Hand-over note: claw crane for family venues

I visited an operator who runs machines in shopping centres, cinemas and play halls. They want a one-player, coin-operated claw crane in a cabinet styled as a pink telephone booth, with the toys in view from the front and both sides. It stands unattended indoors for ten hours a day, at 5 to 35 °C, and people shake it and pry at it. We'd build 500 a year.

What they need:
- Plot of 850 by 1,000 mm with the doors shut, under a 2,450 mm ceiling.
- 130 kg at most without toys. One person rolls it about.
- Soft toys up to 140 mm across, mostly 0.1 to 0.3 kg. The lift is to be rated for 0.5 kg.
- The claw covers at least 400 by 350 mm and picks from the bare bed.
- From the end of steering to the toy's release: 10 s at most, from the farthest corner.
- Venue staff can set the grip strength.
- No control higher than 1,050 mm; children play it.
- Nobody fishes toys out through the prize outlet with a straight arm.
- Toys stay put when staff open up for the cash.
- It stands on a 10-degree slope with its doors open.
- 230 V, 150 W.

It must take their front-entry coin acceptor (cut-out 42 by 104 mm, 112 mm deep behind its face) and their own padlocks with 8 mm shackles on every door.

Works cost should stay under €900, with €20,000 for all tooling. We're a sheet-metal cabinet shop. Our press brake bends 1,250 mm at most, and two fitters do all the assembly.

---

**What the toy and the clock demand**

The hoist lifts a 0.5 kg toy and the claw, which I put at 0.8 kg: 1.3 × 9.81 = 13 N. The harsher case is a claw caught under something while the hoist stalls, so I carry that load through the rods as well. The 10 s covers going down, closing, coming up, and crossing the whole field to the chute.

**Moving a claw over a rectangle**

A swinging jib would need only one rail, but the player steers left, right, forward and back. To turn that into arm angle and radius I'd need position feedback on both axes. A bridge on two fixed rods, with a carriage on two more, follows the joystick directly and needs only end switches. With €900 to spend, that settles it.

For the lift, a rigid rack would have to stand about 540 mm above the carriage whenever the claw is up. The carriage rods lie at 1,632 mm, so the rack would sweep to about 2,175 mm over the whole field. That fits under the ceiling, but it takes all the space for the roof. A 1.5 mm nylon cord on a spool needs none of it.

The bridge travels 420 mm and the carriage 460 mm. The left stop stands 28 mm further in on a buffer, so the claw comes home over the middle of the chute.

**One motor three times**

All three axes use the same 24 V, 20 W worm gearmotor: 180 rpm and 0.45 N m. A 28-tooth pinion on a 36-tooth gear gives 140 rpm. On a 24 mm tread that is 176 mm/s, and on the cord's 27.5 mm winding diameter it is 202 mm/s.

Hoist: the load needs 13 N × 13.75 mm = 0.18 N m. The drive gives 0.45 × 36/28 × 0.85 = 0.49 N m. The worm holds the claw with the power off, so there is no brake.

Travel: I reckon the rubber tyres slip at 36 N on the bridge, where all four wheels drive, and at 9 N on the carriage, where two do. The motor could push 41 N, so the tyres act as the clutch.

Rods: with the carriage at its right stop, the right fixed rod carries about 41 N. A 10 mm rod on a 576 mm span then sags 41 × 576³ / (48 × 210,000 × 491) = 1.6 mm, which grooved wheels tolerate. At the driver's current limit the hoist pulls 80 N. That brings the rod to about 98 N and 98 × 576 / 4 / 98 = 144 MPa, well within C45's yield of 340 MPa.

The cord needs 565 / 86.4 = 6.5 turns plus two dead ones. The spool has 13 mm between its flanges, room for 8.7 turns in one layer, so the winding diameter stays constant. When the claw lands, a sprung arm takes up the slack and trips a switch. When it rises, it lifts a brass tube against another. Three more switches find the front, rear and left ends. The way to the right is timed and ends on a bumper, which saves a switch.

**A grip that staff can set**

A motorised claw would need its own gearbox and end switches on the cord. A solenoid needs two wires, and pulsing its current sets the grip. The coil has 1,400 turns and 12.7 ohm: 24 / 12.7 = 1.9 A, or 45 W. A long coned plunger spreads the pull over its 21.5 mm stroke; I estimate 11 N open and 50 N shut. Weight opens the three fingers. A 100 °C cut-out lies on the winding.

**A booth from short bends**

The corners run 1,797 mm, too long for our brake. A welded tube frame would still need glazing channels and a lot of grinding. I extrude one 50 mm aluminium post whose section includes the glazing channels, trim grooves and screw ports. The same section serves all four corners; only the drilling differs. The back panel is 1,760 mm tall, so it is folded only at top and bottom, and its long edges lie flat over the posts.

One front door would be 1,540 mm tall, again over the limit. Two doors also separate the toys from the cash. A fixed steel apron behind them closes the toy bed's front up to the waist rail, so opening the lower door spills nothing.

Most of the cabinet's sheet parts are 1 to 3 mm steel, lasered, folded and powder coated. The roof is two vacuum-formed ABS shells joined by foam tape. An injection mould for a piece 736 by 660 mm would take more than the whole tooling budget. The only injection mould is for the small corner caps, used eight times. Wheels, pulleys and spool are turned from acetal, since 500 sets don't repay moulds.

**Out with the toy, not in with the arm**

Under the chute's mouth, a baffle slopes 30 degrees down to the back. The toy slides off it, meets a 55-degree slide and comes forward into a well behind the door. The narrowest place is the door's sleeve, 164 mm wide. No straight line runs from the outlet to the mouth: one from the outlet's sill past the baffle's edge meets the underside of the playfield.

The control box hangs on the lower door. It is 160 mm deep, which leaves room behind the 112 mm acceptor. Welded ribs carry its bolts.

**Wires, assembly, service**

The harness climbs the rear left post. One loop hangs from there to the bridge, another goes on to the carriage, and a coiled lead feeds the claw. The 10 mm loops keep bends of 75 mm radius at the far ends of their axes. At the left stop the legs of the carriage's loop hang under 30 mm apart; that bend has to be worked out.

The fitters build up from the base: posts, casters, chute, electrics, side panels, playfield, waist rail. Claw, carriage and bridge are built on a bench and go in before the deck closes the top. Then come panes, headers, deck, roof, doors and back. The back panel comes off for service with a security driver.

**Check against the brief**

- Plot and height: met. 766 of 850 mm over the corner caps, 881 of 1,000 mm from coin-door staple to mains inlet (897 mm if a rear caster swivels outward), 2,200 of 2,450 mm high.
- Mass: 113 kg by my tally of parts, under the 130 kg allowed; to be weighed. Four 60 kg casters carry it. One person's push is to be tested.
- Toy size: to be tested. The chute and outlet leave 164 mm or more for a 140 mm toy. The flap is 197 mm long and hangs from 441 mm, which leaves 441 − 197 − 104 = 140 mm over the well's floor. Closing the outlet down to its sill would take 48 mm more flap, which would push against a tall toy. The baffle that stops the flap's swing is 235 mm long; at 215 mm it would catch only the flap's last 5 mm. The short flap leaves a 49 mm gap over the sill, which eases a bent arm's way in.
- Lift rating of 0.5 kg: met by the hoist. Whether three fingers hold such a toy is to be tested.
- Claw field: met only if the chute in its front left corner counts: 460 by 420 mm between the stops. Clear of the chute it is 336 by 420 or 460 by 305 mm, short of 400 by 350 mm, so the operator must decide. The cord has 21 mm to spare at the bare bed.
- Time: met by calculation. 2.7 s down, 0.25 s to close, 2.7 s up, 2.6 s across: 8.3 of 10 s.
- Adjustable grip: met. The main board pulses the coil and a voltmeter shows the result. Staff set it behind the lower door, with a knob on the board, under the voltmeter.
- Controls: met, 910 of 1,050 mm to the top of the joystick knob.
- Straight arm: met on the geometry. A bent arm has a path of only about 610 mm, round the raised flap and over the fence, so a long one may get there; the operator has to be asked about that.
- Toys behind the lower door: met by the apron.
- Slope: missed on the casters alone. A wire rope stops the heavy lower door at 90 degrees, so it can't swing on round to the side, where the casters stand closer to the middle. Wheels swivelled inward narrow its stand, so four screw-down feet further out must carry it, with the casters moved in to clear them; the tilt with a full cash box has to be worked out first.
- Power: met in steady running. Two motors and the coil take 85 W and the lamps 18 W; the small electronics and the supply's own loss add perhaps 20 W. Two motors starting together at their current limit can pass 150 W for a moment, so the board starts them in turn. With one at its 1.9 A limit and one running, that still makes 46 + 20 + 45 + 18 + 20 = 149 W, so the peak has to be measured.
- Acceptor and padlocks: met. The cut-out is 42 by 104 mm, and all three doors have 10 mm eyes.
- Daily use: not shown. Ten hours a day at 5 to 35 °C needs a life test of cord, tyres and motors; locks and doors need a prying and shaking test.
- View: clear from the sides. The door's glass starts 234 mm above the bed, so check it at a child's eye height.
- Cost and tooling: not costed. Parts, tools and the two fitters' hours at 500 a year must be worked out before release. The common motor, the end switches, the single post section and the formed roof serve both.

Weak spots still open: at the front stop the open fingers hang about 9 mm from the apron, so a swinging claw will brush it; deeper front rod brackets must stop the bridge sooner. Steady play heats the coil, and the cut-out may pause the game: its heat at 35 °C has to be calculated and the holding current cut to suit. There is no emergency stop, only the mains switch at the back; the risk assessment must show whether that will do. A moving bridge can catch staff who reach in to load toys, so a plunger switch on the lock post cuts the 24 V to the motors and the coil when the upper door opens.

The model below doesn't have the feet or the deeper brackets yet. Next:
1. Work out and draw the feet. They hold up release.
2. Measure the peak of the staggered start, before release too.
3. Cost the parts, tools and fitters' hours, also before release.

design.py (build123d, millimetres) builds the pieces and their assembly, and ends with product, the parts list, where each made piece names the folder of its shop programs. Its other words: bodies: what moves as one, the first standing still; joins: how the copies of a body hold; joints: a tree, each at 0 in the pose drawn; stops: copies that meet at the end of a range; loops: pins that close a linkage; couples: gears, screws, belts and cables; followers: pushed along until they touch; springs: their two ends; cables: drawn only; order: each copy with the way it comes from, and how far; show: about six seconds of the product at work; yearly: how many are made in a year; spec: the ratings, loads, sizes and flows of such a product; drives: what moves each axis; tools: tool points with their payload. Part 1 of 5:

FILE: design.py
"""Coin-operated claw crane in a telephone-booth cabinet: a two-axis gantry, a cord hoist and a solenoid claw."""

import math
from collections import defaultdict

from build123d import *


# ---------------------------------------------------------------- Cabinet (heights are above the floor)
WIDTH, DEPTH, UNDERSIDE, TOP = 760, 700, 80, 1880
POST, POST_R, POST_WALL = 50, 30, 1.6
FRONT_SPAN, SIDE_SPAN = WIDTH - 2 * POST, DEPTH - 2 * POST
TRAY_T, DECK_T, TRAY_RIM = 1.5, 1, 20
POST_FOOT = UNDERSIDE + TRAY_T
POST_LENGTH = TOP - DECK_T - POST_FOOT
CHANNEL_LIP, CHANNEL_W, CHANNEL_DEEP = 2, 8, 15  # glazing channel of the post
PORTS, PORT_D, PORT_BOSS, PORT_SLIT = [(36, 15.6), (15.6, 36)], 5, 8.6, 2.4  # screw ports
TRIM_T, TRIM_HOOK, TRIM_LIP, TRIM_PLAY = 1.6, 6, 3, 0.2
CAP_SIDE, CAP_T, CAP_HIGH, CAP_BAND, CAP_SCREW, CAP_PLAY, DRAFT = 53, 2.4, 20, 29, (23, 23), 0.2, 1.2
PILOT, CLEAR3, RIVET_HOLE, CLEAR4, CLEAR5 = 3.3, 3.4, 4.25, 4.5, 5.5  # PILOT takes a 4.2 tapping screw
CLINCH3, CLINCH4, CLINCH6, SETTING = 4.2, 5.4, 8.7, 3  # holes for clinch nuts; what a slot lets a part be set by
PANEL_T, PANEL_FLANGE, PANEL_SCREW = 1, 28, 19
PANEL_FOOT, SILL, WINDOW_TOP, HEADER_TOP = UNDERSIDE + TRAY_RIM, 724, 1643, TOP - TRAY_RIM
HEADER_H = HEADER_TOP - WINDOW_TOP
SILL_W, LEDGE_W = 22, 55  # step in the side panel that carries the playfield
PANEL_SCREWS, HEADER_SCREWS, BACK_SCREWS = (160, 410, 660), (1735, 1820), (160, 660, 1050, 1450, 1820)
WAIST_Z, WAIST_H, WAIST_FLANGE = 909, 19, 10
RAIL_CORE = (15, 1.5, 600)  # square tube inside the waist rail: side, wall, length
SIGN_Z, SIGN_H, SIGN_R, SIGN_FRONT, SIGN_SIDE, SIGN_RIM, SIGN_T, RIM_T = 1761, 128, 12, 594, 536, 10, 3, 2
PANE_T, BED_T, BED_W, MIRROR_T, MIRROR_Z = 5, 2.5, 5, 4, (740, 1700)
PANE_H, PANE_PLAY, HEADER_LAP = 930, 3, 19  # the side panes run up behind their headers, whose flanges start above them
GASKET_T, GASKET_W, GASKET_DEEP, GASKET_WALL, GASKET_GRIP = 1, 7.6, 12, 0.7, 0.5
PANE_W = SIDE_SPAN + 2 * (CHANNEL_DEEP - GASKET_T - PANE_PLAY)
LAMP_SCREWS, LAMP_IN = (-230, 230), 17  # lamp bars under the headers' top flanges
BACK_LAP, INLET_AT, EARTH_AT, INLET_SCREWS = 16, (-200, 200), (-130, 200), (-20, 20)  # back panel
RING_T, RING_BARREL, RING_L, LOCK_WASHER_T = 0.8, 4, 16, 0.8  # ring terminals on the earth studs
BASE_EARTH, SIDE_EARTH, UPPER_EARTH = (0, 150), (0, 13), (-280, 13)  # studs in the base and in bottom flanges
HARNESS_HOLES, HARNESS_IN, POST_SOCKET_IN = (560, 1780), 32, 36  # way up the rear left post
CASTER_X, CASTER_Y, CASTER_BOLTS, CASTER_WHEEL, CASTER_TRAIL, CASTER_PLATE = 288, 310, (52, 46), 65, 25, 2.5
STIFFENER = (650, 74, 18, 3)  # length, width, height, thickness

# Roof (heights are above the deck)
ROOF_H, EAVE_W, EAVE_D, DOME_RX, DOME_RY, DOME_T = 320, 736, 660, 875, 690, 3
DRUM_W, DRUM_D, DRUM_R, CORNICE_R, DRUM_T = 690, 614, 8, 5, 2.75
TAPE_W, TAPE_T = 6, 1.6  # foam tape between the two formings
DRUM_DRAFT = 1  # the walls lean out so that they leave the forming tool
ARCH_Z, FLARE, SIDE_ARCH_R = 211, 64, 605  # crown of the walls' arches; slope of the cornice in degrees
ROOF_SCREWS, ROOF_BLOCK = [(x, y) for x in (-290, 290) for y in (-250, 250)], (40, 30, 12)

# Doors
DOOR_HALF, DOOR_T, DOOR_FLANGE = 327, 1.2, 20
UPPER_DOOR, LOWER_DOOR = (920, 1642), (102, 898)
OPENING_W, OPENING_Z, DOOR_PANE_T = 572, (958, 1603), 4
DOOR_PANE_W, DOOR_PANE_Z, PAD_SQUEEZE = OPENING_W + 16, (OPENING_Z[0] - 12, OPENING_Z[1] + 12), 0.4
DOOR_PANE_RISE = DOOR_PANE_T + BED_T - PAD_SQUEEZE
PANE_CLIP_L, PANE_CLIP_FOOT, PANE_CLIP_LIP, BEAD_L, BEAD_T = 50, 18, 10, 680, 1.2  # behind the door's pane
PANE_CLIP_X, PANE_CLIP_Z = (-150, 150), (1010, 1200, 1400, 1570)
KNUCKLE_R, LEAF_T = 3, 1
HINGE_Y = DOOR_T + LEAF_T - KNUCKLE_R  # the pin lies just ahead of the door's face
RIVET_X, HINGE_SCREW, STRIKE_SCREW = -307, 22, 34
UPPER_RIVETS, LOWER_RIVETS = [961 + 132 * k for k in range(6)], [180 + 332 * k for k in range(3)]
UPPER_HINGE_SCREWS, LOWER_HINGE_SCREWS = [980 + 200 * k for k in range(4)], [140 + 240 * k for k in range(4)]
UPPER_LOCKS, LOWER_LOCKS = [(310, 1086), (310, 1498)], [(298, 326), (298, 676)]
LOCK_D, LOCK_FLATS, CAM_Y, CAM_T, CAM_R, CAM_SQUARE, CAM_SHORT, CAM_LONG = 19, 16, 22.2, 2.5, 9, 7, 16, 28
CAM_WASHER_D, CAM_WASHER_T = 12, 1.6  # DIN 7349
KEEPER_T, KEEPER_H, KEEPER_LIP, KEEPER_SCREWS = 1.5, 40, 9.5, (-12, 12)
DOOR_SWITCH_Z, DOOR_SWITCH_SCREWS = 970, (-20, 20)  # cuts the drives when the upper door opens
STAPLE_X, STAPLE_Z, STAPLE_H, STAPLE_T, STAPLE_EYE, STAPLE_SCREWS = 308, (500, 1292), 28, 2, 10, (-7, 7)
PRIZE_AT, PRIZE_W, PRIZE_H, PRIZE_R, PRIZE_DEEP = (-197, 310), 166, 232, 15, 20
DOOR_CABLE, DOOR_SOCKET, DOOR_EARTH, GROMMET_D = (85, 610), (85, 720), (-60, 640), 20
DOOR_RIB = (580, 30, 18, 2)  # carries the control box: length, width, height, thickness
ROPE_D, ROPE_EYE_T, ROPE_ON_FIELD, ROPE_ON_RIB, LOWER_SWING, FREE_SWING = 2, 1.5, (0, -300), (0, 11.5), 90, 175  # check rope

# Control box
BOX_W, BOX_D, BOX_Z, BOX_T, BOX_R, BOX_FLANGE, LID_T = 300, 160, (448, 834), 1.2, 6, 26, 2
BOX_BOLT_X, BOX_BOLT_Z = (-136, 136), (490, 790)
BOX_BOLTS = [(x, z) for x in BOX_BOLT_X for z in BOX_BOLT_Z]
COIN_X, COIN_Z, COIN_GAP = (-122, 121), (489, 803), 1.5  # left edge and hinge pin; bottom and top
COIN_PITCH, COIN_STUD_X, COIN_LOCK, COIN_STAPLE = (-120, 0, 120), 11, (-101, 646), (-102, 583)
COIN_STUDS = [sum(COIN_Z) / 2 + dz for dz in COIN_PITCH]
ACCEPTOR_Z, ACCEPTOR_CUT, ACCEPTOR_BOLTS = 712, (42, 104), (51, 106)
STICK_AT, BUTTON_AT, DISPLAY_AT = (-94, 75), (94, 75), (0, 75)  # from the box's front
STICK_HOLE, STICK_STUDS, STICK_PIVOT, BUTTON_HOLE, BUTTON_STROKE = 24, (40, 84), -16, 28, 3
DISPLAY_CUT, DISPLAY_STUDS = (46, 27), (-31, 31)  # credit and time display
SPEAKER_AT, SPEAKER_BOLTS = (92, 78), (53, 53)
CASH_BOX, CASH_AT = (150, 110, 100), (-22, 78)

# Playfield and chute
FIELD_T, FIELD_R, FIELD_FRONT, FIELD_PILOT, FIELD_PILOT_DEEP = 12, 5, -328, 3, 9.5
FIELD_Z = SILL - FIELD_T
FIELD_SCREWS = [(x, y) for x in (-340, 340) for y in (-250, 0, 250)]
CHUTE_X, CHUTE_Y, CHUTE_LOW, CHUTE_TAB, CHUTE_FOOT = (-322, -92), (-326, 70), 102, 16, 22
CHUTE_W, CHUTE_L, CHUTE_H = CHUTE_X[1] - CHUTE_X[0], CHUTE_Y[1] - CHUTE_Y[0], FIELD_Z - POST_FOOT
CHUTE_LEG, CHUTE_SCREWS, MOUTH_Y = (86, 370), (110, 346), -98  # leg and screws from the chute's front
WELL_Z, WELL_L, WELL_TABS, SLIDE_SLOPE, SLIDE_L, SLIDE_TABS = 104, 170, (88, 150), 55, 386, (20, 336)
BAFFLE_Z, BAFFLE_SLOPE, BAFFLE_L = 620, -30, 235
FLAP_Z, FLAP_W, FLAP_H, FLAP_T, FLAP_RIVETS, FLAP_RIVET_OUT = 445, 178, 197, 3, (-60, 0, 60), 13
FLAP_GAP = 48  # left open under the flap, so that it clears a tall toy
FENCE_L, FENCE_H, FENCE_T, FENCE_FOOT, FENCE_SCREWS, FENCE_SCREW_OUT = 218, 140, 4, 36, (-80, 80), 24
APRON_HALF, APRON_Y, APRON_FLANGE, APRON_FOOT = 323, 24, 20, (-48, 310)  # the fixed front wall of the prize bed
APRON_SCREWS = [(x, APRON_Y + 12 - DEPTH / 2) for x in (-30, 130, 290)]
SENSOR_AT, SENSOR_SLOT, SENSOR_SCREWS = (120, 665), (150, 12), (-86, 86)

# Electrics panel
RACK_X, RACK_Y, RACK_W, RACK_FLANGE, RACK_T, RACK_SCREWS = 150, -150, 300, 24, 1.2, (-110, 110)
SUPPLY_AT, SUPPLY_SCREWS = (0, 170), [(x, z) for x in (-60, 60) for z in (-33, 33)]
BOARD_AT, BOARD_W, BOARD_H, BOARD_T, BOARD_LIFT = (0, 390), 170, 120, 1.6, 8
BOARD_HOLES = [(x, y) for x in (-80, 0, 80) for y in (-55, 55)]
GRIP_AT = (50, 5)  # the grip knob, from the middle of the main board
METER_X, METER_Z, METER_CUT, METER_SCREWS = (-90, 0, 90), 540, (46, 27), (-31, 31)
TILT_AT, TILT_SCREWS, RACK_CABLE = (125, 390), (-24, 24), [(-120, 280), (120, 280), (45, 490)]
PLUGS = {"power": (-62, -51), "gantry": (-74, 12), "door": (32, -51), "lamps": (-14, -52), "sensor": (-58, 52), "meters": (56, 52), "tilt": (78, 36),
         "interlock": (78, -20)}

# ---------------------------------------------------------------- Gantry
ROD_D, SHAFT_D, BORE, LOOSE_BORE, FLAT_DEEP = 10, 5.95, 6, 6.1, 0.45
FLAT_R = SHAFT_D / 2 - FLAT_DEEP
WHEEL_D, WHEEL_ROOT, WHEEL_W, WHEEL_GROOVE = 31, 24, 13, 5.3
TYRE_SEAT, TYRE_W, TYRE_SQUEEZE, TYRE_RELIEF = 20, 6, 0.15, 0.3  # rubber rings in the driven wheels
HUB_D, HUB_L, HUB_SCREW, BAND_AT, BAND_D, BAND_ROOT = 20, 12, 10, 15, 3, 16  # screw and band from the groove
AXLE_Z = (WHEEL_ROOT + ROD_D) / 2
MODULE, PINION_TEETH, GEAR_TEETH, BACKLASH = 1, 28, 36, 0.15
GEAR_CENTRES = MODULE * (PINION_TEETH + GEAR_TEETH) / 2
GEAR_HUB, GEAR_FACE, GEAR_HUB_D, PINION_HUB_D = 7, 6, 20, 14
BUSH_D, BUSH_L, BUSH_FLANGE, PRESS, END_PLAY = 10, 6, 2, 0.04, 0.2
CLIP_GROOVE, CLIP_W, CLIP_END = 5, 0.75, 1.5  # DIN 6799 5
PLATE_T, LIFT_GAP = 2, 1.3
MOTOR_SCREWS, MOTOR_HOLE = [(-9, 9), (9, -24)], 8
MOTOR_RPM, MOTOR_NM, MOTOR_PEAK = 180, 0.45, 1  # peak: at the current limit of the drivers
SWITCH_HOLES, SWITCH_HALF, SWITCH_T, SWITCH_TAGS, TAG_GAP = [(11.1, -5.15), (-11.1, 5.15)], 8, 10, (-16.5, -1.5), 2.5  # V3 size
LEVER_PIVOT, LEVER_L, LEVER_T, LEVER_FREE = (13, 9.1), 42, 0.4, 17  # its tip has 11.5 of travel, and trips it within 6.3
LEVER_HOME = 10  # from the switch's middle to the lever's tip, with the axis on its stop
SOCKET_SCREWS, SOCKET_T, SOCKET_H, WIRE_HOLE = (-9, 9), 12, 26, 10

# Fixed rods and bridge (from the middle of the bridge, at the height of the fixed rods)
Y_ROD_X, Y_ROD_Z, BRIDGE_Y = 341, 1672, -142
BRACKET_OUT, BRACKET_FACE, BRACKET_SCREW, BRACKET_W, BRACKET_TAB = 12, 44, 33, 20, (27, 16)
BRIDGE_IN, BRIDGE_HALF, X_ROD_DROP = 317, 87, 40
WHEELS_Y, WHEEL_BASE = -24, 100  # the wheels stand forward, so that the front stop keeps the open claw off the doors
DRIVE_Y, IDLER_Y = WHEELS_Y + WHEEL_BASE / 2, WHEELS_Y - WHEEL_BASE / 2
HOUSING_Z, HOUSING_FOOT, HOUSING_CHEEK, END_PLATE_Z = (-84, 62), 22, 60, (-58, 36)
FEED_SOCKET, LOOP_SOCKET, SWITCH_WIRES = (48, -62), (-10, 8), (-62, -42)  # for the loops from the post and to the carriage
HOUSING_NOTCH_IN, HOUSING_NOTCH_W, HOUSING_GAP_IN, HOUSING_GAP_W = 12, 13, 6, 50
Y_MOTOR_ANGLE, LOOP_D, FEED_LOW, LOOP_LOW = 130, 10, -222, -289
KEEP_HALF, KEEP_OUT, KEEP_DOWN, KEEP_SCREWS, KEEP_SCREW_Z, KEEP_SWITCH = 78, 35, 24, (-25, 25), -21, 19
BUFFER_AT, BUFFER_L, PEG_D, BUMPER_L, BUMPER_STUD = (27, -48), 28, 10, 10, 8
X_SWITCH_Z, POST_SOCKET_Z = -36, 1605

# Carriage (from the cord, at the height of its rods)
CARRIAGE_X, CORD_Y = -135, -169
X_RODS, AXLE_X = (-12, 91), 42
FRAME_HALF, FRAME_Y, FRAME_BACK, FRAME_Z, SPACER_L = 63, 13, 62, (-107, 39), 40
MOTOR_PLATE_Y = FRAME_Y + PLATE_T + SPACER_L
SPACERS = [(-8, 33), (8, 33), (-52, -100), (52, -100)]
COVER_T, COVER_Y, COVER_SEAM, COVER_Z, COVER_ROOF = 0.8, (-17, 109), 39, (-109, -19), 41
COVER_SCREWS = [(25, -26), (51, -64)]
RETAINER_L, RETAINER_FRONT, RETAINER_REAR_L = 32, (-42, 38), 41
RETAINER_Z = -(ROD_D + PEG_D) / 2 - LIFT_GAP
CORD_D, SPOOL_D, SPOOL_CORE, SPOOL_L, SPOOL_FLANGE = 1.5, 38, 26, 16, 1.5  # all the cord lies in one layer
SPOOL_KNOT_R, SPOOL_KNOT_D, SPOOL_EYE_D, SPOOL_EYE_Z = 8, 5, 2, 13
PULLEY_D, PULLEY_ROOT, PULLEY_W, PULLEY_GROOVE = 23, 18, 6, 1.5
PULLEY_R = (PULLEY_ROOT + CORD_D) / 2
CORD_GUARD, GUARD_GAP = (21, 30), 0.6  # a peg that keeps slack cord on the top pulley and the spool
ARM_PIVOT, ARM_PULLEY, ARM_PIN, ARM_Y, ARM_DROP = (-22, -32), (38, -44), (8, -38), 7, 8
ARM_BOSS, ARM_NOSE, ARM_NOSE_W, ARM_TAB_W, ARM_TAB_L = 9, (82, -25.5), 11, 10, 17.5  # the nose from the pivot
ARM_TAB_Z = ARM_PULLEY[1] - PULLEY_D / 2 - GUARD_GAP - PLATE_T
ARM_ANCHOR, ARM_SPRING_Y, PIN_D, PIN_L = (ARM_PULLEY[0], -100), -5, 4, 25
SLACK_SWITCH, TERMINAL_AT, CARRIAGE_SOCKET = (29, -78.5), (-45, -85), (34, 12)
WIRE_HOLES = [(49, -90), (-10, -53), (-23, -84)]  # to the slack switch, the top switch and the terminal block
LEAD_CLIP, LEAD_CLIP_OUT = (TERMINAL_AT[0] + 8, -102), 2.8
CLAW_DROP, TUBE_D, TUBE_FOOT_D, TUBE_BORE, WASHER_D, WASHER_T = 117, 8, 10, 3, 24, 1.5
TUBE_TRAVEL, TUBE_SPARE = 8.5, 3  # the tube's way up to where the hoist comes to rest, and what is left beyond
TUBE_NECK = CLIP_END + CLIP_W + WASHER_T
GUIDE_Z, GUIDE_T, GUIDE_HALF, GUIDE_SCREWS = (-100, -76), 1.5, 13, (-8, 8)
TUBE_SHOULDER = CLAW_DROP + GUIDE_Z[0] - TUBE_SPARE
TUBE_L = CLAW_DROP + GUIDE_Z[1] + TUBE_TRAVEL + TUBE_NECK
TOP_SWITCH = (-35, GUIDE_Z[1] + TUBE_TRAVEL + TUBE_SPARE + WASHER_T + LEVER_HOME)
HOIST_TRAVEL = 565  # 21 more than the claw needs to land on the bare playfield; two dead turns stay on the spool

# Claw (from the top of its cap)
CLAW_D, CLAW_WALL, CLAW_L, CLAW_CAP, CLAW_BASE, CLAW_SPIGOT, CLAW_TURN = 38, 2, 101, 8, 6, 9, 36
SPIGOT_D = CLAW_D - 2 * CLAW_WALL - 0.3
COIL_L = CLAW_L - CLAW_CAP - CLAW_BASE - 2 * CLAW_SPIGOT
KNOT_D, KNOT_DEEP, LEAD_R, LEAD_D, COIL_LEAD_D = 10, 12, 13.5, 4.5, 4
SLEEVE_D, SLEEVE_BORE, BOBBIN_D, BOBBIN_CORE, BOBBIN_CHEEK, POLE_T, WINDING_D = 18, 16.5, 33.5, 20.5, 2, 3, 33
BOBBIN_L = COIL_L - POLE_T
CUTOUT, CUTOUT_IN, CUTOUT_Z = (2.4, 5.4, 13.5), 13.6, 46  # thermal cut-out under the winding's outer tape
PLUNGER_D, PLUNGER_L, PLUNGER_CONE, PLUNGER_TIP, STEM_D, STROKE = 16.2, 33, 12, 7.5, 13.92, 21.5
STEM_BUSH, STEM_BORE, STEM_BUSH_L, SHIM_T = 16, 14, 20, 0.5
COIL_Z, PLUNGER_Z = CLAW_BASE + CLAW_SPIGOT - CLAW_L, STEM_BUSH_L - CLAW_L
COLLAR_D, COLLAR_H, COLLAR_Z, LUG_R, LUG_T, LUG_H, LUG_END = 47, 20, -61, 30, 2.4, 10, 4.5
STAR_Z, STAR_H, STAR_D, FORK_R, FORK_W, FORK_SLOT, FORK_FLOOR, FORK_END = -139, 12, 18, 13.5, 8, 2.6, 5.5, 4.5
STEM_L = PLUNGER_Z - STAR_Z - STAR_H / 2
FINGER_D, FINGER_RISE, FINGER_ROOT, FINGER_LEVER, FINGER_TIP = 5, 24, 4.5, 33, 14
FINGER_FLAT, FINGER_BLEND = FINGER_LEVER + 2 * FINGER_ROOT, 1.2 * FINGER_D
FINGER_PATH = [(FINGER_FLAT + FINGER_BLEND + 0.5, 72, 8), (28, 68, 76), (FINGER_TIP + FINGER_BLEND + 0.5, 0, 0)]  # straight, bend, radius
LINK_W, LINK_T, PIVOT_HOLE, PIVOT_PLAY = 9, 2, 3.1, 0.15
PIVOT_D, LINK_GRIP, FORK_GRIP, PIVOT_GROOVE, PIVOT_CLIP_T = 2.95, 5, FORK_W + 0.5, 2.3, 0.6  # grooved pins and DIN 6799 2.3 clips
LINK_FOOT = (FORK_R + FINGER_LEVER * math.cos(math.radians(FINGER_RISE)), STAR_Z + FINGER_LEVER * math.sin(math.radians(FINGER_RISE)))
LINK_L = math.dist(LINK_FOOT, (LUG_R, COLLAR_Z))


# ---------------------------------------------------------------- Sketches and features that the pieces share
X, Y, Z = Vector(1, 0, 0), Vector(0, 1, 0), Vector(0, 0, 1)
CUT = Mode.SUBTRACT


def across(axis, at):
    """The sketch plane square to an axis. Its coordinates are X: (y, z), Y: (x, z), Z: (x, y)."""
    return {"X": Plane.YZ.offset(at), "Y": Plane.XZ.offset(-at), "Z": Plane.XY.offset(at)}[axis]


def prism(sketch, axis, start, end, mode=Mode.ADD):
    """Extrudes a sketch along an axis, from start to end."""
    extrude(across(axis, start) * sketch, amount=end - start, dir={"X": X, "Y": Y, "Z": Z}[axis], mode=mode)


def discs(spots, d):
    with BuildSketch() as sketch:
        with Locations(*spots):
            Circle(d / 2)
    return sketch.sketch


def pads(spots, w, h, r=0):
    with BuildSketch() as sketch:
        with Locations(*spots):
            RectangleRounded(w, h, min(r, 0.499 * min(w, h))) if r else Rectangle(w, h)
    return sketch.sketch


def slots(spots, length, w, angle=0):
    with BuildSketch() as sketch:
        with Locations(*spots):
            SlotOverall(length, w, rotation=angle)
    return sketch.sketch


def outline(points, r=0):
    with BuildSketch() as sketch:
        with BuildLine():
            Polyline(*points, close=True)
        make_face()
        if r:
            fillet(sketch.vertices(), r)
    return sketch.sketch


def hexagon(flats):
    with BuildSketch() as sketch:
        RegularPolygon(flats / 2, 6, major_radius=False)
    return sketch.sketch


def double_d(spots, d, flats):
    with BuildSketch() as sketch:
        with Locations(*spots):
            Circle(d / 2)
    return sketch.sketch & pads(spots, flats, 2 * d)


def grid(w, h, centre=(0, 0)):
    return [(centre[0] + i * w / 2, centre[1] + j * h / 2) for i in (-1, 1) for j in (-1, 1)]


def holes(axis, spots, d, start, end):
    prism(discs(spots, d), axis, start, end, CUT)


def rod(axis, d, start, end, spots=((0, 0),)):
    prism(discs(spots, d), axis, start, end)


def block(x0, x1, y0, y1, z0, z1, mode=Mode.ADD):
    prism(pads([((x0 + x1) / 2, (y0 + y1) / 2)], abs(x1 - x0), abs(y1 - y0)), "Z", z0, z1, mode)


def turned(profile, mode=Mode.ADD):
    """Revolves (radius, z) points about Z."""
    revolve(Plane.XZ * outline(profile), Axis.Z, mode=mode)


def bent(points, t, radii=None):
    """The section of a bent strip. The points are the corners of one face, and the metal lies to their left."""
    p = [Vector(*q) for q in points]
    ways = [(b - a).normalized() for a, b in zip(p, p[1:])]
    left = [Z.cross(w) for w in ways]
    edges, ends = [], []
    for depth in (0, t):
        here = first = p[0] + left[0] * depth
        for k, r in enumerate(radii or [t] * (len(p) - 2)):
            turn = math.copysign(1, ways[k].cross(ways[k + 1]).Z)
            face_r = r + t if turn > 0 else r
            centre = p[k + 1] + (left[k] + left[k + 1]) * (turn * face_r / (1 + ways[k].dot(ways[k + 1])))
            arc = [centre - n.normalized() * (turn * face_r - depth) for n in (left[k], left[k] + left[k + 1], left[k + 1])]
            edges += [Edge.make_line(here, arc[0]), Edge.make_three_point_arc(*arc)]
            here = arc[2]
        last = p[-1] + left[-1] * depth
        edges.append(Edge.make_line(here, last))
        ends.append((first, last))
    return Face(Wire([*edges, *(Edge.make_line(a, b) for a, b in zip(*ends))]))


def fold(axis, points, t, start, end, radii=None):
    """A bent strip, with its bends along the axis. The inside radius is one thickness unless given."""
    prism(bent(points, t, radii), axis, start, end)


def pan(x0, x1, height, t, left, right, bottom, top):
    """A panel with its face on y = 0 and flanges of the given depths behind it (0: none). Corners are notched."""
    zone = 2 * t + 0.5
    fold("Z", [(x0, left)] * bool(left) + [(x0, 0), (x1, 0)] + [(x1, right)] * bool(right), t, zone * bool(bottom), height - zone * bool(top))
    fold("X", [(top, height)] * bool(top) + [(0, height), (0, 0)] + [(bottom, 0)] * bool(bottom), t, x0 + zone * bool(left), x1 - zone * bool(right))


def shifted(spots, dx=0, dz=0):
    return [(x + dx, z + dz) for x, z in spots]


def swapped(points):
    """The same points, mirrored about the diagonal and in reverse order."""
    return [(y, x) for x, y in reversed(points)]


def spur(teeth):
    """Involute teeth of 20 degrees, with a tooth on +x."""
    pitch_r = MODULE * teeth / 2
    base_r, root_r, tip_r = pitch_r * math.cos(math.radians(20)), pitch_r - 1.25 * MODULE, pitch_r + MODULE
    involute = lambda r: math.tan(a := math.acos(min(base_r / r, 1))) - a
    half = lambda r: (math.pi * MODULE / 2 - BACKLASH) / (2 * pitch_r) + involute(pitch_r) - involute(r)
    polar = lambda r, a: Vector(r * math.cos(a), r * math.sin(a))
    edges, step = [], 2 * math.pi / teeth
    for k in range(teeth):
        a = k * step
        for side in (-1, 1):
            edges.append(Edge.make_three_point_arc(*(polar(r, a + side * half(r)) for r in (root_r, pitch_r, tip_r))))
        edges.append(Edge.make_three_point_arc(*(polar(tip_r, a + side * half(tip_r)) for side in (-1, 0, 1))))
        edges.append(Edge.make_three_point_arc(*(polar(root_r, b) for b in (a + half(root_r), a + step / 2, a + step - half(root_r)))))
    return Face(Wire(edges))


# ---------------------------------------------------------------- Frame
CORNERS = [Pos(i * WIDTH / 2, j * DEPTH / 2) * Rot(0, 0, 90 * k) for k, (i, j) in enumerate([(-1, -1), (1, -1), (1, 1), (-1, 1)])]
CASTERS = grid(2 * CASTER_X, 2 * CASTER_Y)
CASTER_HOLES = [spot for centre in CASTERS for spot in grid(*CASTER_BOLTS, centre)]
CHUTE_FEET = [(x, CHUTE_Y[0] + y) for x in (CHUTE_X[0] - CHUTE_FOOT + 9, CHUTE_X[1] + CHUTE_FOOT - 9) for y in CHUTE_SCREWS]
RACK_FEET = [(RACK_X + x, RACK_Y - RACK_FLANGE + 9) for x in RACK_SCREWS]


def at_corners(spots):
    return [tuple((corner * Pos(x, y)).position)[:2] for corner in CORNERS for x, y in spots]


def tray(t):
    """Floor and four rims of the base and the deck; the posts stand on its corners."""
    zone = 2 * t
    prism(pads([(0, 0)], WIDTH - 2 * zone, DEPTH - 2 * zone, POST_R - zone), "Z", 0, t)
    for axis, half, span in (("X", DEPTH / 2, FRONT_SPAN), ("Y", WIDTH / 2, SIDE_SPAN)):
        fold(axis, [(-half, TRAY_RIM), (-half, 0), (half, 0), (half, TRAY_RIM)], t, 0.2 - span / 2, span / 2 - 0.2)
    holes("Z", at_corners(PORTS), 7, 0, t)
    holes("Z", at_corners([CAP_SCREW]), PILOT, 0, t)


def make_base_tray():
    with BuildPart() as part:
        tray(TRAY_T)
        holes("Z", [BASE_EARTH], 4, 0, TRAY_T)
        holes("Z", CASTER_HOLES, 7, 0, TRAY_T)
        holes("Z", CHUTE_FEET + RACK_FEET, PILOT, 0, TRAY_T)
    return part.part


def make_top_deck():
    with BuildPart() as part:
        tray(DECK_T)
        holes("Z", ROOF_SCREWS, CLEAR5, 0, DECK_T)
    return part.part


def channel(length, w, h, t):
    fold("X", [(-w / 2, h), (-w / 2, 0), (w / 2, 0), (w / 2, h)], t, -length / 2, length / 2)


STIFFENER_NUTS = [spot for x in (-CASTER_X, CASTER_X) for spot in grid(*CASTER_BOLTS, (x, 0))]


def make_stiffener():
    with BuildPart() as part:
        channel(*STIFFENER)
        holes("Z", STIFFENER_NUTS, CLINCH6, 0, STIFFENER[3])
    return part.part


def post_section():
    """Symmetric about its diagonal: a glazing channel to each side, grooves for the trim, and two screw ports."""
    floor, back, inside = POST - CHANNEL_DEEP, CHANNEL_LIP + CHANNEL_W, CHANNEL_LIP + CHANNEL_W + POST_WALL
    groove, near, far = POST_R + TRIM_LIP + TRIM_PLAY, TRIM_HOOK - TRIM_PLAY, TRIM_HOOK + TRIM_T + TRIM_PLAY
    half = [(POST_R - 2, far), (groove, far), (groove, near), (POST_R, near), (POST_R, 0), (POST, 0), (POST, CHANNEL_LIP), (floor, CHANNEL_LIP),
            (floor, back), (POST, back)]
    room = [(POST_R - 3.5, inside), (POST - POST_WALL, inside)]
    with BuildSketch() as sketch:
        add(outline([*half, (POST, POST), *swapped(half)], 0.5))
        add(outline([*room, (POST - POST_WALL, POST - POST_WALL), *swapped(room)], 0.8), mode=CUT)
        with Locations(*PORTS):
            Circle(PORT_BOSS / 2)
            Circle(PORT_D / 2, mode=CUT)
        for (x, y), angle in zip(PORTS, (90, 0)):
            with Locations(Pos(x, y) * Rot(0, 0, angle)):
                Rectangle(PORT_BOSS, PORT_SLIT, align=(Align.MIN, Align.CENTER), mode=CUT)
    return sketch.sketch


def row(depth, heights, d=PILOT):
    return [(depth, z - POST_FOOT, d) for z in heights]


# Holes in the posts: distance from the cabinet's outside, height on the post, diameter
SIDE_ROW = row(PANEL_SCREW, PANEL_SCREWS + HEADER_SCREWS) + row(WIDTH / 2 - Y_ROD_X, (Y_ROD_Z - BRACKET_SCREW, Y_ROD_Z + BRACKET_SCREW))
FRONT_ROW, BACK_ROW = row(PANEL_SCREW, (WAIST_Z, *HEADER_SCREWS)), row(POST - BACK_LAP / 2, BACK_SCREWS)
HINGE_ROW = row(HINGE_SCREW, UPPER_HINGE_SCREWS + LOWER_HINGE_SCREWS)
STRIKE_HEIGHTS = [z + dz for _, z in UPPER_LOCKS + LOWER_LOCKS for dz in KEEPER_SCREWS] + [z + dz for z in STAPLE_Z for dz in STAPLE_SCREWS]
SOCKET_ROW = [hole for dx in SOCKET_SCREWS for hole in row(POST_SOCKET_IN + dx, [POST_SOCKET_Z], 2.3)] + row(POST_SOCKET_IN, [POST_SOCKET_Z], 12)
INNER_WALL, OUTER_WALL = (POST, POST - POST_WALL - 1), (0, CHANNEL_LIP + 1)
POST_HOLES = {  # the axis of the holes, the wall that they pierce, and the holes
    "hinge": [("X", INNER_WALL, FRONT_ROW + HINGE_ROW), ("Y", INNER_WALL, SIDE_ROW)],
    "lock": [("X", INNER_WALL, SIDE_ROW), ("Y", INNER_WALL, FRONT_ROW + row(STRIKE_SCREW, STRIKE_HEIGHTS)
                                           + row(STRIKE_SCREW, [DOOR_SWITCH_Z + dz for dz in DOOR_SWITCH_SCREWS], 2.3))],
    "rear": [("Y", OUTER_WALL, BACK_ROW), ("Y", INNER_WALL, SIDE_ROW)],
    "harness": [("X", OUTER_WALL, BACK_ROW), ("X", INNER_WALL, SIDE_ROW + SOCKET_ROW), ("Y", INNER_WALL, row(HARNESS_IN, HARNESS_HOLES, GROMMET_D))],
}


def post(kind):
    with BuildPart() as part:
        extrude(post_section(), POST_LENGTH)
        for axis, wall, drilled in POST_HOLES[kind]:
            for d in {hole[2] for hole in drilled}:
                holes(axis, [hole[:2] for hole in drilled if hole[2] == d], d, *wall)
    return part.part


def make_hinge_post():
    return post("hinge")


def make_lock_post():
    return post("lock")


def make_rear_post():
    return post("rear")


def make_harness_post():
    return post("harness")


def trim_section():
    edge = POST_R - TRIM_PLAY
    hook = [(edge, 1), (edge, TRIM_HOOK), (edge + TRIM_LIP, TRIM_HOOK), (edge + TRIM_LIP, TRIM_HOOK + TRIM_T), (edge - TRIM_T, TRIM_HOOK + TRIM_T),
            (edge - TRIM_T, 1)]
    with BuildSketch() as sketch:
        with Locations((POST_R, POST_R)):
            Circle(POST_R)
            Circle(POST_R - TRIM_T, mode=CUT)
        Rectangle(edge, edge, align=Align.MIN, mode=Mode.INTERSECT)
        add([outline(hook), outline(swapped(hook))])
    return sketch.sketch


def make_corner_trim():
    with BuildPart() as part:
        extrude(trim_section(), POST_LENGTH)
    return part.part


def corner_outline(out, side):
    """A square that stands this far out from the post's faces, rounded about the post's corner."""
    with BuildSketch() as sketch:
        with Locations((-out, -out)):
            Rectangle(side + out, side + out, align=Align.MIN)
        fillet(sketch.vertices().sort_by_distance((-POST, -POST, 0))[0], POST_R + out)
    return sketch.sketch


def cap_body():
    lean = math.tan(math.radians(DRAFT))
    with BuildPart() as part:
        loft([Pos(0, 0, z) * corner_outline(CAP_PLAY + CAP_T + z * lean, CAP_SIDE + z * lean) for z in (-CAP_T, CAP_HIGH)], ruled=True)
    return part.part


def make_corner_cap():
    lean = math.tan(math.radians(DRAFT))
    with BuildPart() as part:
        add(cap_body())
        loft([Pos(0, 0, z) * corner_outline(CAP_PLAY + z * lean, 2 * CAP_SIDE) for z in (0, CAP_HIGH + 1)], ruled=True, mode=CUT)
        fillet([e for e in part.edges().filter_by_position(Axis.Z, 0, 0) if max(e.center().X, e.center().Y) < POST], 1)
        prism(pads([(CAP_BAND + POST / 2, CAP_BAND + POST / 2)], POST, POST, 6), "Z", -CAP_T, 0, CUT)  # clears the roof
        holes("Z", PORTS, 14, -CAP_T, 0)
        holes("Z", [CAP_SCREW], CLEAR4, -CAP_T, 0)
    return part.part


# ---------------------------------------------------------------- Panels, signs and glazing
def flange_holes(span, heights, foot):
    holes("X", [(PANEL_SCREW, z - foot) for z in heights], CLEAR4 + 0.5, -span / 2, span / 2)


def make_side_panel():
    half, height, ledge, zone = SIDE_SPAN / 2, SILL - PANEL_FOOT, FIELD_Z - PANEL_FOOT, 2 * PANEL_T + 0.5
    with BuildPart() as part:
        fold("Z", [(-half, PANEL_FLANGE), (-half, 0), (half, 0), (half, PANEL_FLANGE)], PANEL_T, zone, ledge - zone)
        fold("X", [(LEDGE_W, ledge), (SILL_W, ledge), (SILL_W, height), (0, height), (0, 0), (SILL_W, 0)], PANEL_T, zone - half, half - zone)
        flange_holes(SIDE_SPAN, PANEL_SCREWS, PANEL_FOOT)
        holes("Z", [(y, WIDTH / 2 - x) for x, y in FIELD_SCREWS if x > 0], CLEAR4 + 0.5, ledge - PANEL_T, ledge)
        holes("Z", [SIDE_EARTH], 4, 0, PANEL_T)
    return part.part


BACK_HOLES = [(side * (FRONT_SPAN + BACK_LAP) / 2, z) for side in (-1, 1) for z in BACK_SCREWS]


def make_back_panel():
    """Stands on the rim of the base and laps over the backs of the posts. Its screws lie outside, so they have a security drive."""
    half, height, zone = FRONT_SPAN / 2, HEADER_TOP - PANEL_FOOT, 2 * PANEL_T + 0.5
    inlet, earth = shifted([INLET_AT, EARTH_AT], dz=-PANEL_FOOT)
    with BuildPart() as part:
        fold("X", [(SILL_W, height), (0, height), (0, 0), (SILL_W, 0)], PANEL_T, 1 - half, half - 1)
        block(-half - BACK_LAP, half + BACK_LAP, 0, PANEL_T, zone, height - zone)
        holes("Y", shifted(BACK_HOLES, dz=-PANEL_FOOT), CLEAR4 + 0.5, 0, PANEL_T)
        prism(slots([(x, z + 14 * k) for x in (-200, -130, -60) for z in (190, 460) for k in range(5)], 56, 5), "Y", 0, PANEL_T, CUT)  # vents
        prism(pads([inlet], 28, 48, 2), "Y", 0, PANEL_T, CUT)  # IEC 60320 C14 inlet module
        holes("Y", [(inlet[0] + dx, inlet[1]) for dx in INLET_SCREWS], 2.3, 0, PANEL_T)
        holes("Y", [earth], 4, 0, PANEL_T)
    return part.part


def make_mirror_ledge():
    with BuildPart() as part:
        fold("X", [(12, 0), (0, 0), (0, SILL + 1 - MIRROR_Z[0])], PANEL_T, 5 - FRONT_SPAN / 2, FRONT_SPAN / 2 - 5)
    return part.part


def header_holes(span, sign):
    prism(pads([(0, SIGN_Z - WINDOW_TOP)], sign, SIGN_H, SIGN_R), "Y", 0, PANEL_T, CUT)
    flange_holes(span, HEADER_SCREWS, WINDOW_TOP)
    holes("Z", [(x, LAMP_IN) for x in LAMP_SCREWS], 2.3, HEADER_H - PANEL_T, HEADER_H)


def make_front_header():
    with BuildPart() as part:
        pan(-FRONT_SPAN / 2, FRONT_SPAN / 2, HEADER_H, PANEL_T, *[PANEL_FLANGE] * 4)
        header_holes(FRONT_SPAN, SIGN_FRONT)
    return part.part


def make_side_header():
    """Its lower edge laps over the pane."""
    half = SIDE_SPAN / 2
    with BuildPart() as part:
        pan(-half, half, HEADER_H, PANEL_T, PANEL_FLANGE, PANEL_FLANGE, 0, PANEL_FLANGE)
        block(-half, half, 0, PANEL_FLANGE, 0, HEADER_LAP, CUT)
        block(-half, half, 0, PANEL_T, 0, HEADER_LAP - 2)
        block(3 - half, half - 3, 0, PANEL_T, 0, HEADER_LAP)
        header_holes(SIDE_SPAN, SIGN_SIDE)
    return part.part


def sign(length):
    with BuildPart() as part:
        with BuildSketch():
            RectangleRounded(length + 2 * SIGN_RIM, SIGN_H + 2 * SIGN_RIM, 5)
        extrude(amount=SIGN_T)
    return part.part


def rim(w, h, r, band):
    with BuildPart() as part:
        with BuildSketch():
            RectangleRounded(w + 2 * band, h + 2 * band, r + band)
            RectangleRounded(w, h, r, mode=CUT)
        extrude(amount=RIM_T)
    return part.part


def make_front_sign():
    return sign(SIGN_FRONT)


def make_side_sign():
    return sign(SIGN_SIDE)


def make_front_sign_rim():
    return rim(SIGN_FRONT, SIGN_H, SIGN_R, SIGN_RIM)


def make_side_sign_rim():
    return rim(SIGN_SIDE, SIGN_H, SIGN_R, SIGN_RIM)


def make_prize_rim():
    return rim(PRIZE_W - 2, PRIZE_H - 2, PRIZE_R - 1, 6)


def make_waist_rail():
    with BuildPart() as part:
        pan(-FRONT_SPAN / 2, FRONT_SPAN / 2, WAIST_H, PANEL_T, PANEL_FLANGE, PANEL_FLANGE, WAIST_FLANGE, WAIST_FLANGE)
        flange_holes(FRONT_SPAN, [WAIST_Z], WAIST_Z - WAIST_H / 2)
    return part.part


def make_rail_core():
    side, wall, length = RAIL_CORE
    with BuildPart() as part:
        prism(pads([(0, 0)], side, side, 2 * wall) - pads([(0, 0)], side - 2 * wall, side - 2 * wall, wall), "X", -length / 2, length / 2)
    return part.part


def make_apron():
    """The front wall of the prize bed. It hangs from the waist rail, stands on the playfield, and reaches down to the chute."""
    top, zone = WAIST_Z - WAIST_H / 2 + PANEL_T - SILL, 2 * PANEL_T + 0.5
    with BuildPart() as part:
        fold("X", [(APRON_Y - APRON_FLANGE, top), (APRON_Y, top), (APRON_Y, zone)], PANEL_T, -APRON_HALF, APRON_HALF)
        fold("X", [(APRON_Y, top / 2), (APRON_Y, 0), (APRON_Y + APRON_FLANGE, 0)], PANEL_T, *APRON_FOOT)
        block(CHUTE_X[0] + 3, CHUTE_X[1] - 3, APRON_Y, APRON_Y + PANEL_T, 0.5 - FIELD_T, zone)
        holes("Z", shifted(APRON_SCREWS, dz=DEPTH / 2), CLEAR4 + 0.5, 0, PANEL_T)
    return part.part


def gasket_section():
    """It slides freely in the post's channel. Two thin lips grip the pane, and have room to fold back."""
    half, inside, lip = GASKET_W / 2, GASKET_W / 2 - GASKET_WALL, PANE_T / 2 - GASKET_GRIP
    leg = [(0, half), (GASKET_DEEP, half), (GASKET_DEEP, inside), (GASKET_DEEP - 4, lip), (GASKET_DEEP - 4.1, lip + 0.45), (GASKET_DEEP - 2.1, inside),
           (GASKET_T, inside)]
    return outline([(x, -y) for x, y in leg] + leg[::-1])


def make_gasket():
    with BuildPart() as part:
        extrude(gasket_section(), PANE_H)
    return part.part


def rubber_strip(length):
    with BuildPart() as part:
        block(-length / 2, length / 2, -BED_W / 2, BED_W / 2, 0, BED_T)
    return part.part


def make_glass_bed():
    return rubber_strip(SIDE_SPAN)


def make_clip_pad():
    return rubber_strip(PANE_CLIP_L)


def pane(w, h, t):
    with BuildPart() as part:
        block(-w / 2, w / 2, 0, t, 0, h)
    return part.part


# ---------------------------------------------------------------- Roof
def under_dome(depth, beyond=0):
    """All that lies this far or more under the dome's skin, within the eaves."""
    half, r = EAVE_D / 2 + beyond + 10, DOME_RY - depth
    crown = lambda y: (y, ROOF_H - DOME_RY + math.sqrt(r * r - y * y))
    axis = Axis((0, 0, ROOF_H - DOME_RX), Y)
    with BuildPart() as part:
        with BuildSketch(Plane.YZ) as section:
            with BuildLine():
                ThreePointArc(crown(-half), crown(0), crown(half))
                Polyline(crown(half), (half, -100), (-half, -100), crown(-half))
            make_face()
        revolve(section.sketch.rotate(axis, -60), axis, 120)
        block(-EAVE_W / 2 - beyond, EAVE_W / 2 + beyond, -EAVE_D / 2 - beyond, EAVE_D / 2 + beyond, -20, ROOF_H + 1, Mode.INTERSECT)
    return part.part


def wall_fan(plane, half, arch_r, wall):
    """Two opposite walls and their cornices, swung about the centre of their arch."""
    lean, run = math.tan(math.radians(DRUM_DRAFT)), 1 / math.tan(math.radians(FLARE))
    crown = Vector(half + ARCH_Z * lean, ARCH_Z)
    inward = [Vector(-1, slope).normalized() for slope in (lean, run)]
    crown += (inward[0] + inward[1]) * (wall / (1 + inward[0].dot(inward[1])))
    side = [tuple(p)[:2] for p in (crown - Vector(lean, 1) * (ARCH_Z + 20), crown, crown + Vector(run, 1) * 160)]
    axis = Axis((0, 0, ARCH_Z - arch_r), plane.x_dir)
    with BuildSketch() as section:
        add(outline(side + [(-x, z) for x, z in reversed(side)]))
        fillet(section.vertices().group_by(Axis.Y)[1], DRUM_R + wall)
    with BuildPart() as part:
        revolve((plane * section.sketch).rotate(axis, -50), axis, 100)
    return part.part


def drum_form(wall, beyond):
    """The tub, its cornice and all above its flange as a solid, this far inside their outer skin."""
    level = lambda edge: edge.bounding_box().size.Z < 0.01
    with BuildPart() as over_flange:
        prism(pads([(0, 0)], EAVE_W + 2 * beyond, EAVE_D + 2 * beyond), "Z", 0, ROOF_H + 10)
        add(under_dome(DOME_T + TAPE_T + DRUM_T - wall, beyond + 5), mode=CUT)
    with BuildPart() as part:
        add(wall_fan(Plane.YZ, DRUM_D / 2, DOME_RX - ROOF_H + ARCH_Z, wall) & wall_fan(Plane.XZ, DRUM_W / 2, SIDE_ARCH_R, wall))
        block(-WIDTH, WIDTH, -DEPTH, DEPTH, wall, ROOF_H + 5, Mode.INTERSECT)
        fillet([e for e in part.edges() if e.bounding_box().min.Z < wall + 1 and not level(e)], DRUM_R - wall)
        fillet(part.edges().group_by(Axis.Z)[0], DRUM_R - wall - 1)
        add(over_flange.part)
        underside = max((f for f in part.faces() if len(f.inner_wires()) == 1), key=lambda f: f.area)
        fillet(underside.inner_wires()[0].edges(), CORNICE_R + wall)
    return part.part


def make_roof_drum():
    with BuildPart() as part:
        add(drum_form(0, 8))
        block(-EAVE_W / 2, EAVE_W / 2, -EAVE_D / 2, EAVE_D / 2, 0, ROOF_H, Mode.INTERSECT)
        add(drum_form(DRUM_T, 12), mode=CUT)
        holes("Z", ROOF_SCREWS, CLEAR5, 0, DRUM_T + 1)
    return part.part


def make_roof_dome():
    with BuildPart() as part:
        add(under_dome(0))
        add(under_dome(DOME_T, 5), mode=CUT)
    return part.part


def roof_tape():
    x, y = EAVE_W / 2 - TAPE_W, EAVE_D / 2 - TAPE_W
    with BuildPart() as part:
        add(under_dome(DOME_T))
        add(under_dome(DOME_T + TAPE_T, 5), mode=CUT)
        block(-x, x, -y, y, 0, ROOF_H, CUT)
    return part.part


def make_roof_block():
    with BuildPart() as part:
        Box(*ROOF_BLOCK, align=(Align.CENTER, Align.CENTER, Align.MIN))
        holes("Z", [(0, 0)], PILOT, 0, ROOF_BLOCK[2])
    return part.part


# ---------------------------------------------------------------- Doors
DOOR_LEFT = KNUCKLE_R + 0.5 - DOOR_HALF


def door_holes(locks, staple, foot):
    prism(double_d(shifted(locks, dz=-foot), LOCK_D + 0.3, LOCK_FLATS + 0.3), "Y", 0, DOOR_T, CUT)
    prism(pads(shifted([staple], dz=-foot), STAPLE_T + 4, STAPLE_H + 4, 2), "Y", 0, DOOR_T, CUT)


def make_upper_door():
    foot, top = UPPER_DOOR
    with BuildPart() as part:
        pan(DOOR_LEFT, DOOR_HALF, top - foot, DOOR_T, 0, *[DOOR_FLANGE] * 3)
        prism(pads([(0, sum(OPENING_Z) / 2 - foot)], OPENING_W, OPENING_Z[1] - OPENING_Z[0], 2), "Y", 0, DOOR_T, CUT)
        door_holes(UPPER_LOCKS, (STAPLE_X, STAPLE_Z[1]), foot)
        holes("Y", [(RIVET_X, z - foot) for z in UPPER_RIVETS], RIVET_HOLE, 0, DOOR_T)
        holes("Z", [UPPER_EARTH], 4, 0, DOOR_T)
    return part.part


def make_lower_door():
    foot, top = LOWER_DOOR
    with BuildPart() as part:
        pan(DOOR_LEFT, DOOR_HALF, top - foot, DOOR_T, 0, *[DOOR_FLANGE] * 3)
        prism(pads(shifted([PRIZE_AT], dz=-foot), PRIZE_W, PRIZE_H, PRIZE_R), "Y", 0, DOOR_T, CUT)
        door_holes(LOWER_LOCKS, (STAPLE_X, STAPLE_Z[0]), foot)
        holes("Y", [(RIVET_X, z - foot) for z in LOWER_RIVETS], RIVET_HOLE, 0, DOOR_T)
        holes("Y", shifted(BOX_BOLTS, dz=-foot), 7, 0, DOOR_T)
        holes("Y", shifted([DOOR_CABLE], dz=-foot), GROMMET_D, 0, DOOR_T)
        holes("Y", shifted([DOOR_EARTH], dz=-foot), 4, 0, DOOR_T)
        holes("Y", [(DOOR_SOCKET[0] + dx, DOOR_SOCKET[1] - foot) for dx in SOCKET_SCREWS], 2.3, 0, DOOR_T)
    return part.part


def make_prize_sleeve():
    """Closes the way from the door's opening to the flap. Its seam lies at the top."""
    x, z, r = PRIZE_W / 2 - 0.1, PRIZE_H / 2 - 0.1, PRIZE_R - PANEL_T
    with BuildPart() as part:
        fold("Y", [(-0.1, z), (-x, z), (-x, -z), (x, -z), (x, z), (0.1, z)], PANEL_T, 0, DOOR_T + PRIZE_DEEP, [r] * 4)
    return part.part


def holder_section(t, rise):
    """A Z: its foot lies on the door, and its lip reaches over the pane."""
    return bent([(-PANE_CLIP_LIP, rise), (0, rise), (0, 0), (PANE_CLIP_FOOT, 0)], t)


def make_pane_clip():
    with BuildPart() as part:
        prism(holder_section(DOOR_T, DOOR_PANE_RISE), "X", -PANE_CLIP_L / 2, PANE_CLIP_L / 2)
    return part.part

BEAD_Z = (UPPER_RIVETS[0] + UPPER_RIVETS[-1]) / 2
BEAD_SECTION, BEAD_HOLES = (BEAD_T, DOOR_PANE_RISE - LEAF_T), [(BEAD_Z - z, -RIVET_X - DOOR_PANE_W / 2 - BED_T) for z in UPPER_RIVETS]


def make_pane_bead():
    """An extrusion that lies on the hinge's leaf and takes its rivets."""
    with BuildPart() as part:
        prism(holder_section(*BEAD_SECTION), "X", -BEAD_L / 2, BEAD_L / 2)
        holes("Z", BEAD_HOLES, RIVET_HOLE, 0, BEAD_T)
    return part.part


def make_door_rib():
    _, w, _, t = DOOR_RIB
    with BuildPart() as part:
        channel(*DOOR_RIB)
        holes("Z", [(x, 0) for x in BOX_BOLT_X], 7, 0, t)
        holes("Y", [ROPE_ON_RIB], CLEAR4, -w / 2, t - w / 2)
    return part.part


def cam(reach):
    with BuildPart() as part:
        with BuildSketch() as blade:
            Circle(CAM_R)
            Rectangle(reach, 2 * CAM_R, align=(Align.MIN, Align.CENTER))
            fillet(blade.vertices().group_by(Axis.X)[-1], 6)
            Rectangle(CAM_SQUARE + 0.2, CAM_SQUARE + 0.2, mode=CUT)
        extrude(amount=CAM_T)
    return part.part


def make_short_cam():
    return cam(CAM_SHORT)


def make_long_cam():
    return cam(CAM_LONG)


def make_keeper():
    """The door shuts against its lip, and the lock's cam turns in behind it."""
    front = CAM_Y - END_PLAY - KEEPER_T
    with BuildPart() as part:
        fold("Z", [(-KEEPER_LIP, front), (0, front), (0, STRIKE_SCREW + 10)], KEEPER_T, -KEEPER_H / 2, KEEPER_H / 2)
        holes("X", [(STRIKE_SCREW, z) for z in KEEPER_SCREWS], CLEAR4 + 0.5, -KEEPER_T, 0)
    return part.part


def padlock_eye(x, z):
    """Rounds the blade that passes through a door, and pierces it."""
    r = STAPLE_H / 2
    prism(pads([(-r - 2, z)], 2 * r, 4 * r) - discs([(-2, z)], 2 * r), "X", x - STAPLE_T, x + STAPLE_T, CUT)
    holes("X", [(-7, z)], STAPLE_EYE, x - STAPLE_T, x + STAPLE_T)


def make_staple():
    blade, web = STAPLE_X - FRONT_SPAN / 2, DOOR_FLANGE + 2
    with BuildPart() as part:
        fold("Z", [(blade + STAPLE_T / 2, -STAPLE_H), (blade + STAPLE_T / 2, web), (0, web), (0, STRIKE_SCREW + 10)], STAPLE_T, -STAPLE_H / 2,
             STAPLE_H / 2)
        padlock_eye(blade, 0)
        holes("X", [(STRIKE_SCREW, z) for z in STAPLE_SCREWS], CLEAR4, -STAPLE_T, 0)
    return part.part


# ---------------------------------------------------------------- Control box (its face on y = 0)
BOX_FOOT = BOX_Z[0] + LID_T
COIN_OPENING = (COIN_X[0] - COIN_GAP, COIN_X[1] + KNUCKLE_R + 0.5)


def make_control_box():
    half, back = BOX_W / 2, BOX_W / 2 - BOX_FLANGE
    with BuildPart() as part:
        fold("Z", [(-back, BOX_D), (-half, BOX_D), (-half, 0), (half, 0), (half, BOX_D), (back, BOX_D)], BOX_T, 0, BOX_Z[1] - LID_T - BOX_FOOT,
             [BOX_T, BOX_R, BOX_R, BOX_T])
        prism(pads([(sum(COIN_OPENING) / 2, sum(COIN_Z) / 2 - BOX_FOOT)], COIN_OPENING[1] - COIN_OPENING[0], COIN_Z[1] - COIN_Z[0] + 2 * COIN_GAP, 1),
              "Y", 0, BOX_T, CUT)
        holes("Y", [(COIN_X[1] + COIN_STUD_X, z - BOX_FOOT) for z in COIN_STUDS], 3, 0, BOX_T)
        holes("Y", shifted(BOX_BOLTS, dz=-BOX_FOOT), CLINCH6, BOX_D - BOX_T, BOX_D)
    return part.part


def lid_outline():
    with BuildSketch() as sketch:
        Rectangle(BOX_W, BOX_D, align=(Align.CENTER, Align.MIN))
        fillet(sketch.vertices().group_by(Axis.Y)[0], BOX_R + BOX_T)
        fillet(sketch.vertices().group_by(Axis.Y)[-1], 2 * BOX_T)
    return sketch.sketch


def make_control_top():
    with BuildPart() as part:
        extrude(lid_outline(), LID_T)
        holes("Z", [STICK_AT], STICK_HOLE, 0, LID_T)
        holes("Z", [BUTTON_AT], BUTTON_HOLE + 0.3, 0, LID_T)
        prism(pads([DISPLAY_AT], *DISPLAY_CUT, 1), "Z", 0, LID_T, CUT)
        holes("Z", grid(*STICK_STUDS, STICK_AT), 4, 0, LID_T)
        holes("Z", [(DISPLAY_AT[0] + dx, DISPLAY_AT[1]) for dx in DISPLAY_STUDS], 3, 0, LID_T)
    return part.part


def make_control_floor():
    with BuildPart() as part:
        extrude(lid_outline(), LID_T)
        prism(slots([(SPEAKER_AT[0], SPEAKER_AT[1] + 7 * k) for k in range(-2, 3)], 40, 3.5), "Z", 0, LID_T, CUT)
        holes("Z", grid(*SPEAKER_BOLTS, SPEAKER_AT), 3, 0, LID_T)
    return part.part


def make_coin_door():
    foot, top = COIN_Z
    with BuildPart() as part:
        pan(COIN_X[0], COIN_X[1] - KNUCKLE_R - 0.5, top - foot, DOOR_T, DOOR_FLANGE - 0.5, 0, DOOR_FLANGE / 2, DOOR_FLANGE / 2)
        door_holes([COIN_LOCK], COIN_STAPLE, foot)
        prism(pads([(0, ACCEPTOR_Z - foot)], *ACCEPTOR_CUT, 2), "Y", 0, DOOR_T, CUT)  # standard front-entry acceptor
        holes("Y", grid(*ACCEPTOR_BOLTS, (0, ACCEPTOR_Z - foot)), CLEAR3, 0, DOOR_T)
        holes("Y", [(COIN_X[1] - COIN_STUD_X, z - foot) for z in COIN_STUDS], 3, 0, DOOR_T)
    return part.part


def make_coin_strike():
    """Stop, cam keeper and padlock staple of the coin door in one."""
    wall, blade, web = BOX_T - BOX_W / 2, COIN_STAPLE[0], CAM_Y - END_PLAY
    top = COIN_LOCK[1] - COIN_STAPLE[1] + KEEPER_H / 2
    with BuildPart() as part:
        fold("Z", [(wall, web + 20), (wall, web - STAPLE_T), (blade - STAPLE_T / 2, web - STAPLE_T), (blade - STAPLE_T / 2, -STAPLE_H)], STAPLE_T,
             -STAPLE_H / 2, STAPLE_H / 2)
        fold("Z", [(wall, web + 20), (wall, web - STAPLE_T), (COIN_LOCK[0] - LOCK_D / 2 - 1, web - STAPLE_T)], STAPLE_T, 0, top)
        padlock_eye(blade, 0)
    return part.part


def make_cash_box():
    w, d, h = CASH_BOX
    zone = 2 * PANEL_T + 0.2
    with BuildPart() as part:
        fold("X", [(-d / 2, h), (-d / 2, 0), (d / 2, 0), (d / 2, h)], PANEL_T, zone - w / 2, w / 2 - zone)
        fold("Y", [(-w / 2, h), (-w / 2, 0), (w / 2, 0), (w / 2, h)], PANEL_T, zone - d / 2, d / 2 - zone)
        prism(slots([(0, h - 18)], 70, 20), "Y", -d / 2, PANEL_T - d / 2, CUT)  # hand hold
    return part.part


# ---------------------------------------------------------------- Playfield and chute
FENCES = [Pos(CHUTE_X[1], MOUTH_Y - 6 - FENCE_L / 2, SILL) * Rot(0, 0, -90), Pos(CHUTE_X[1] - 6 - FENCE_L / 2, MOUTH_Y, SILL)]
FENCE_HOLES = [tuple((fence * Pos(x, FENCE_SCREW_OUT)).position)[:2] for fence in FENCES for x in FENCE_SCREWS]


def field_corners():
    side, end, post_x, post_y, back = WIDTH / 2 - SILL_W - 3, FIELD_FRONT, FRONT_SPAN / 2 - 6, SIDE_SPAN / 2 - 6, DEPTH / 2 - 3
    return [(CHUTE_X[1] - 1, end), (post_x - 8, end), (post_x - 8, -post_y), (side, -post_y), (side, post_y), (post_x, post_y), (post_x, back),
            (-post_x, back),
            (-post_x, post_y), (-side, post_y), (-side, -post_y), (CHUTE_X[0] + 1, -post_y), (CHUTE_X[0] + 1, MOUTH_Y), (CHUTE_X[1] - 1, MOUTH_Y)]
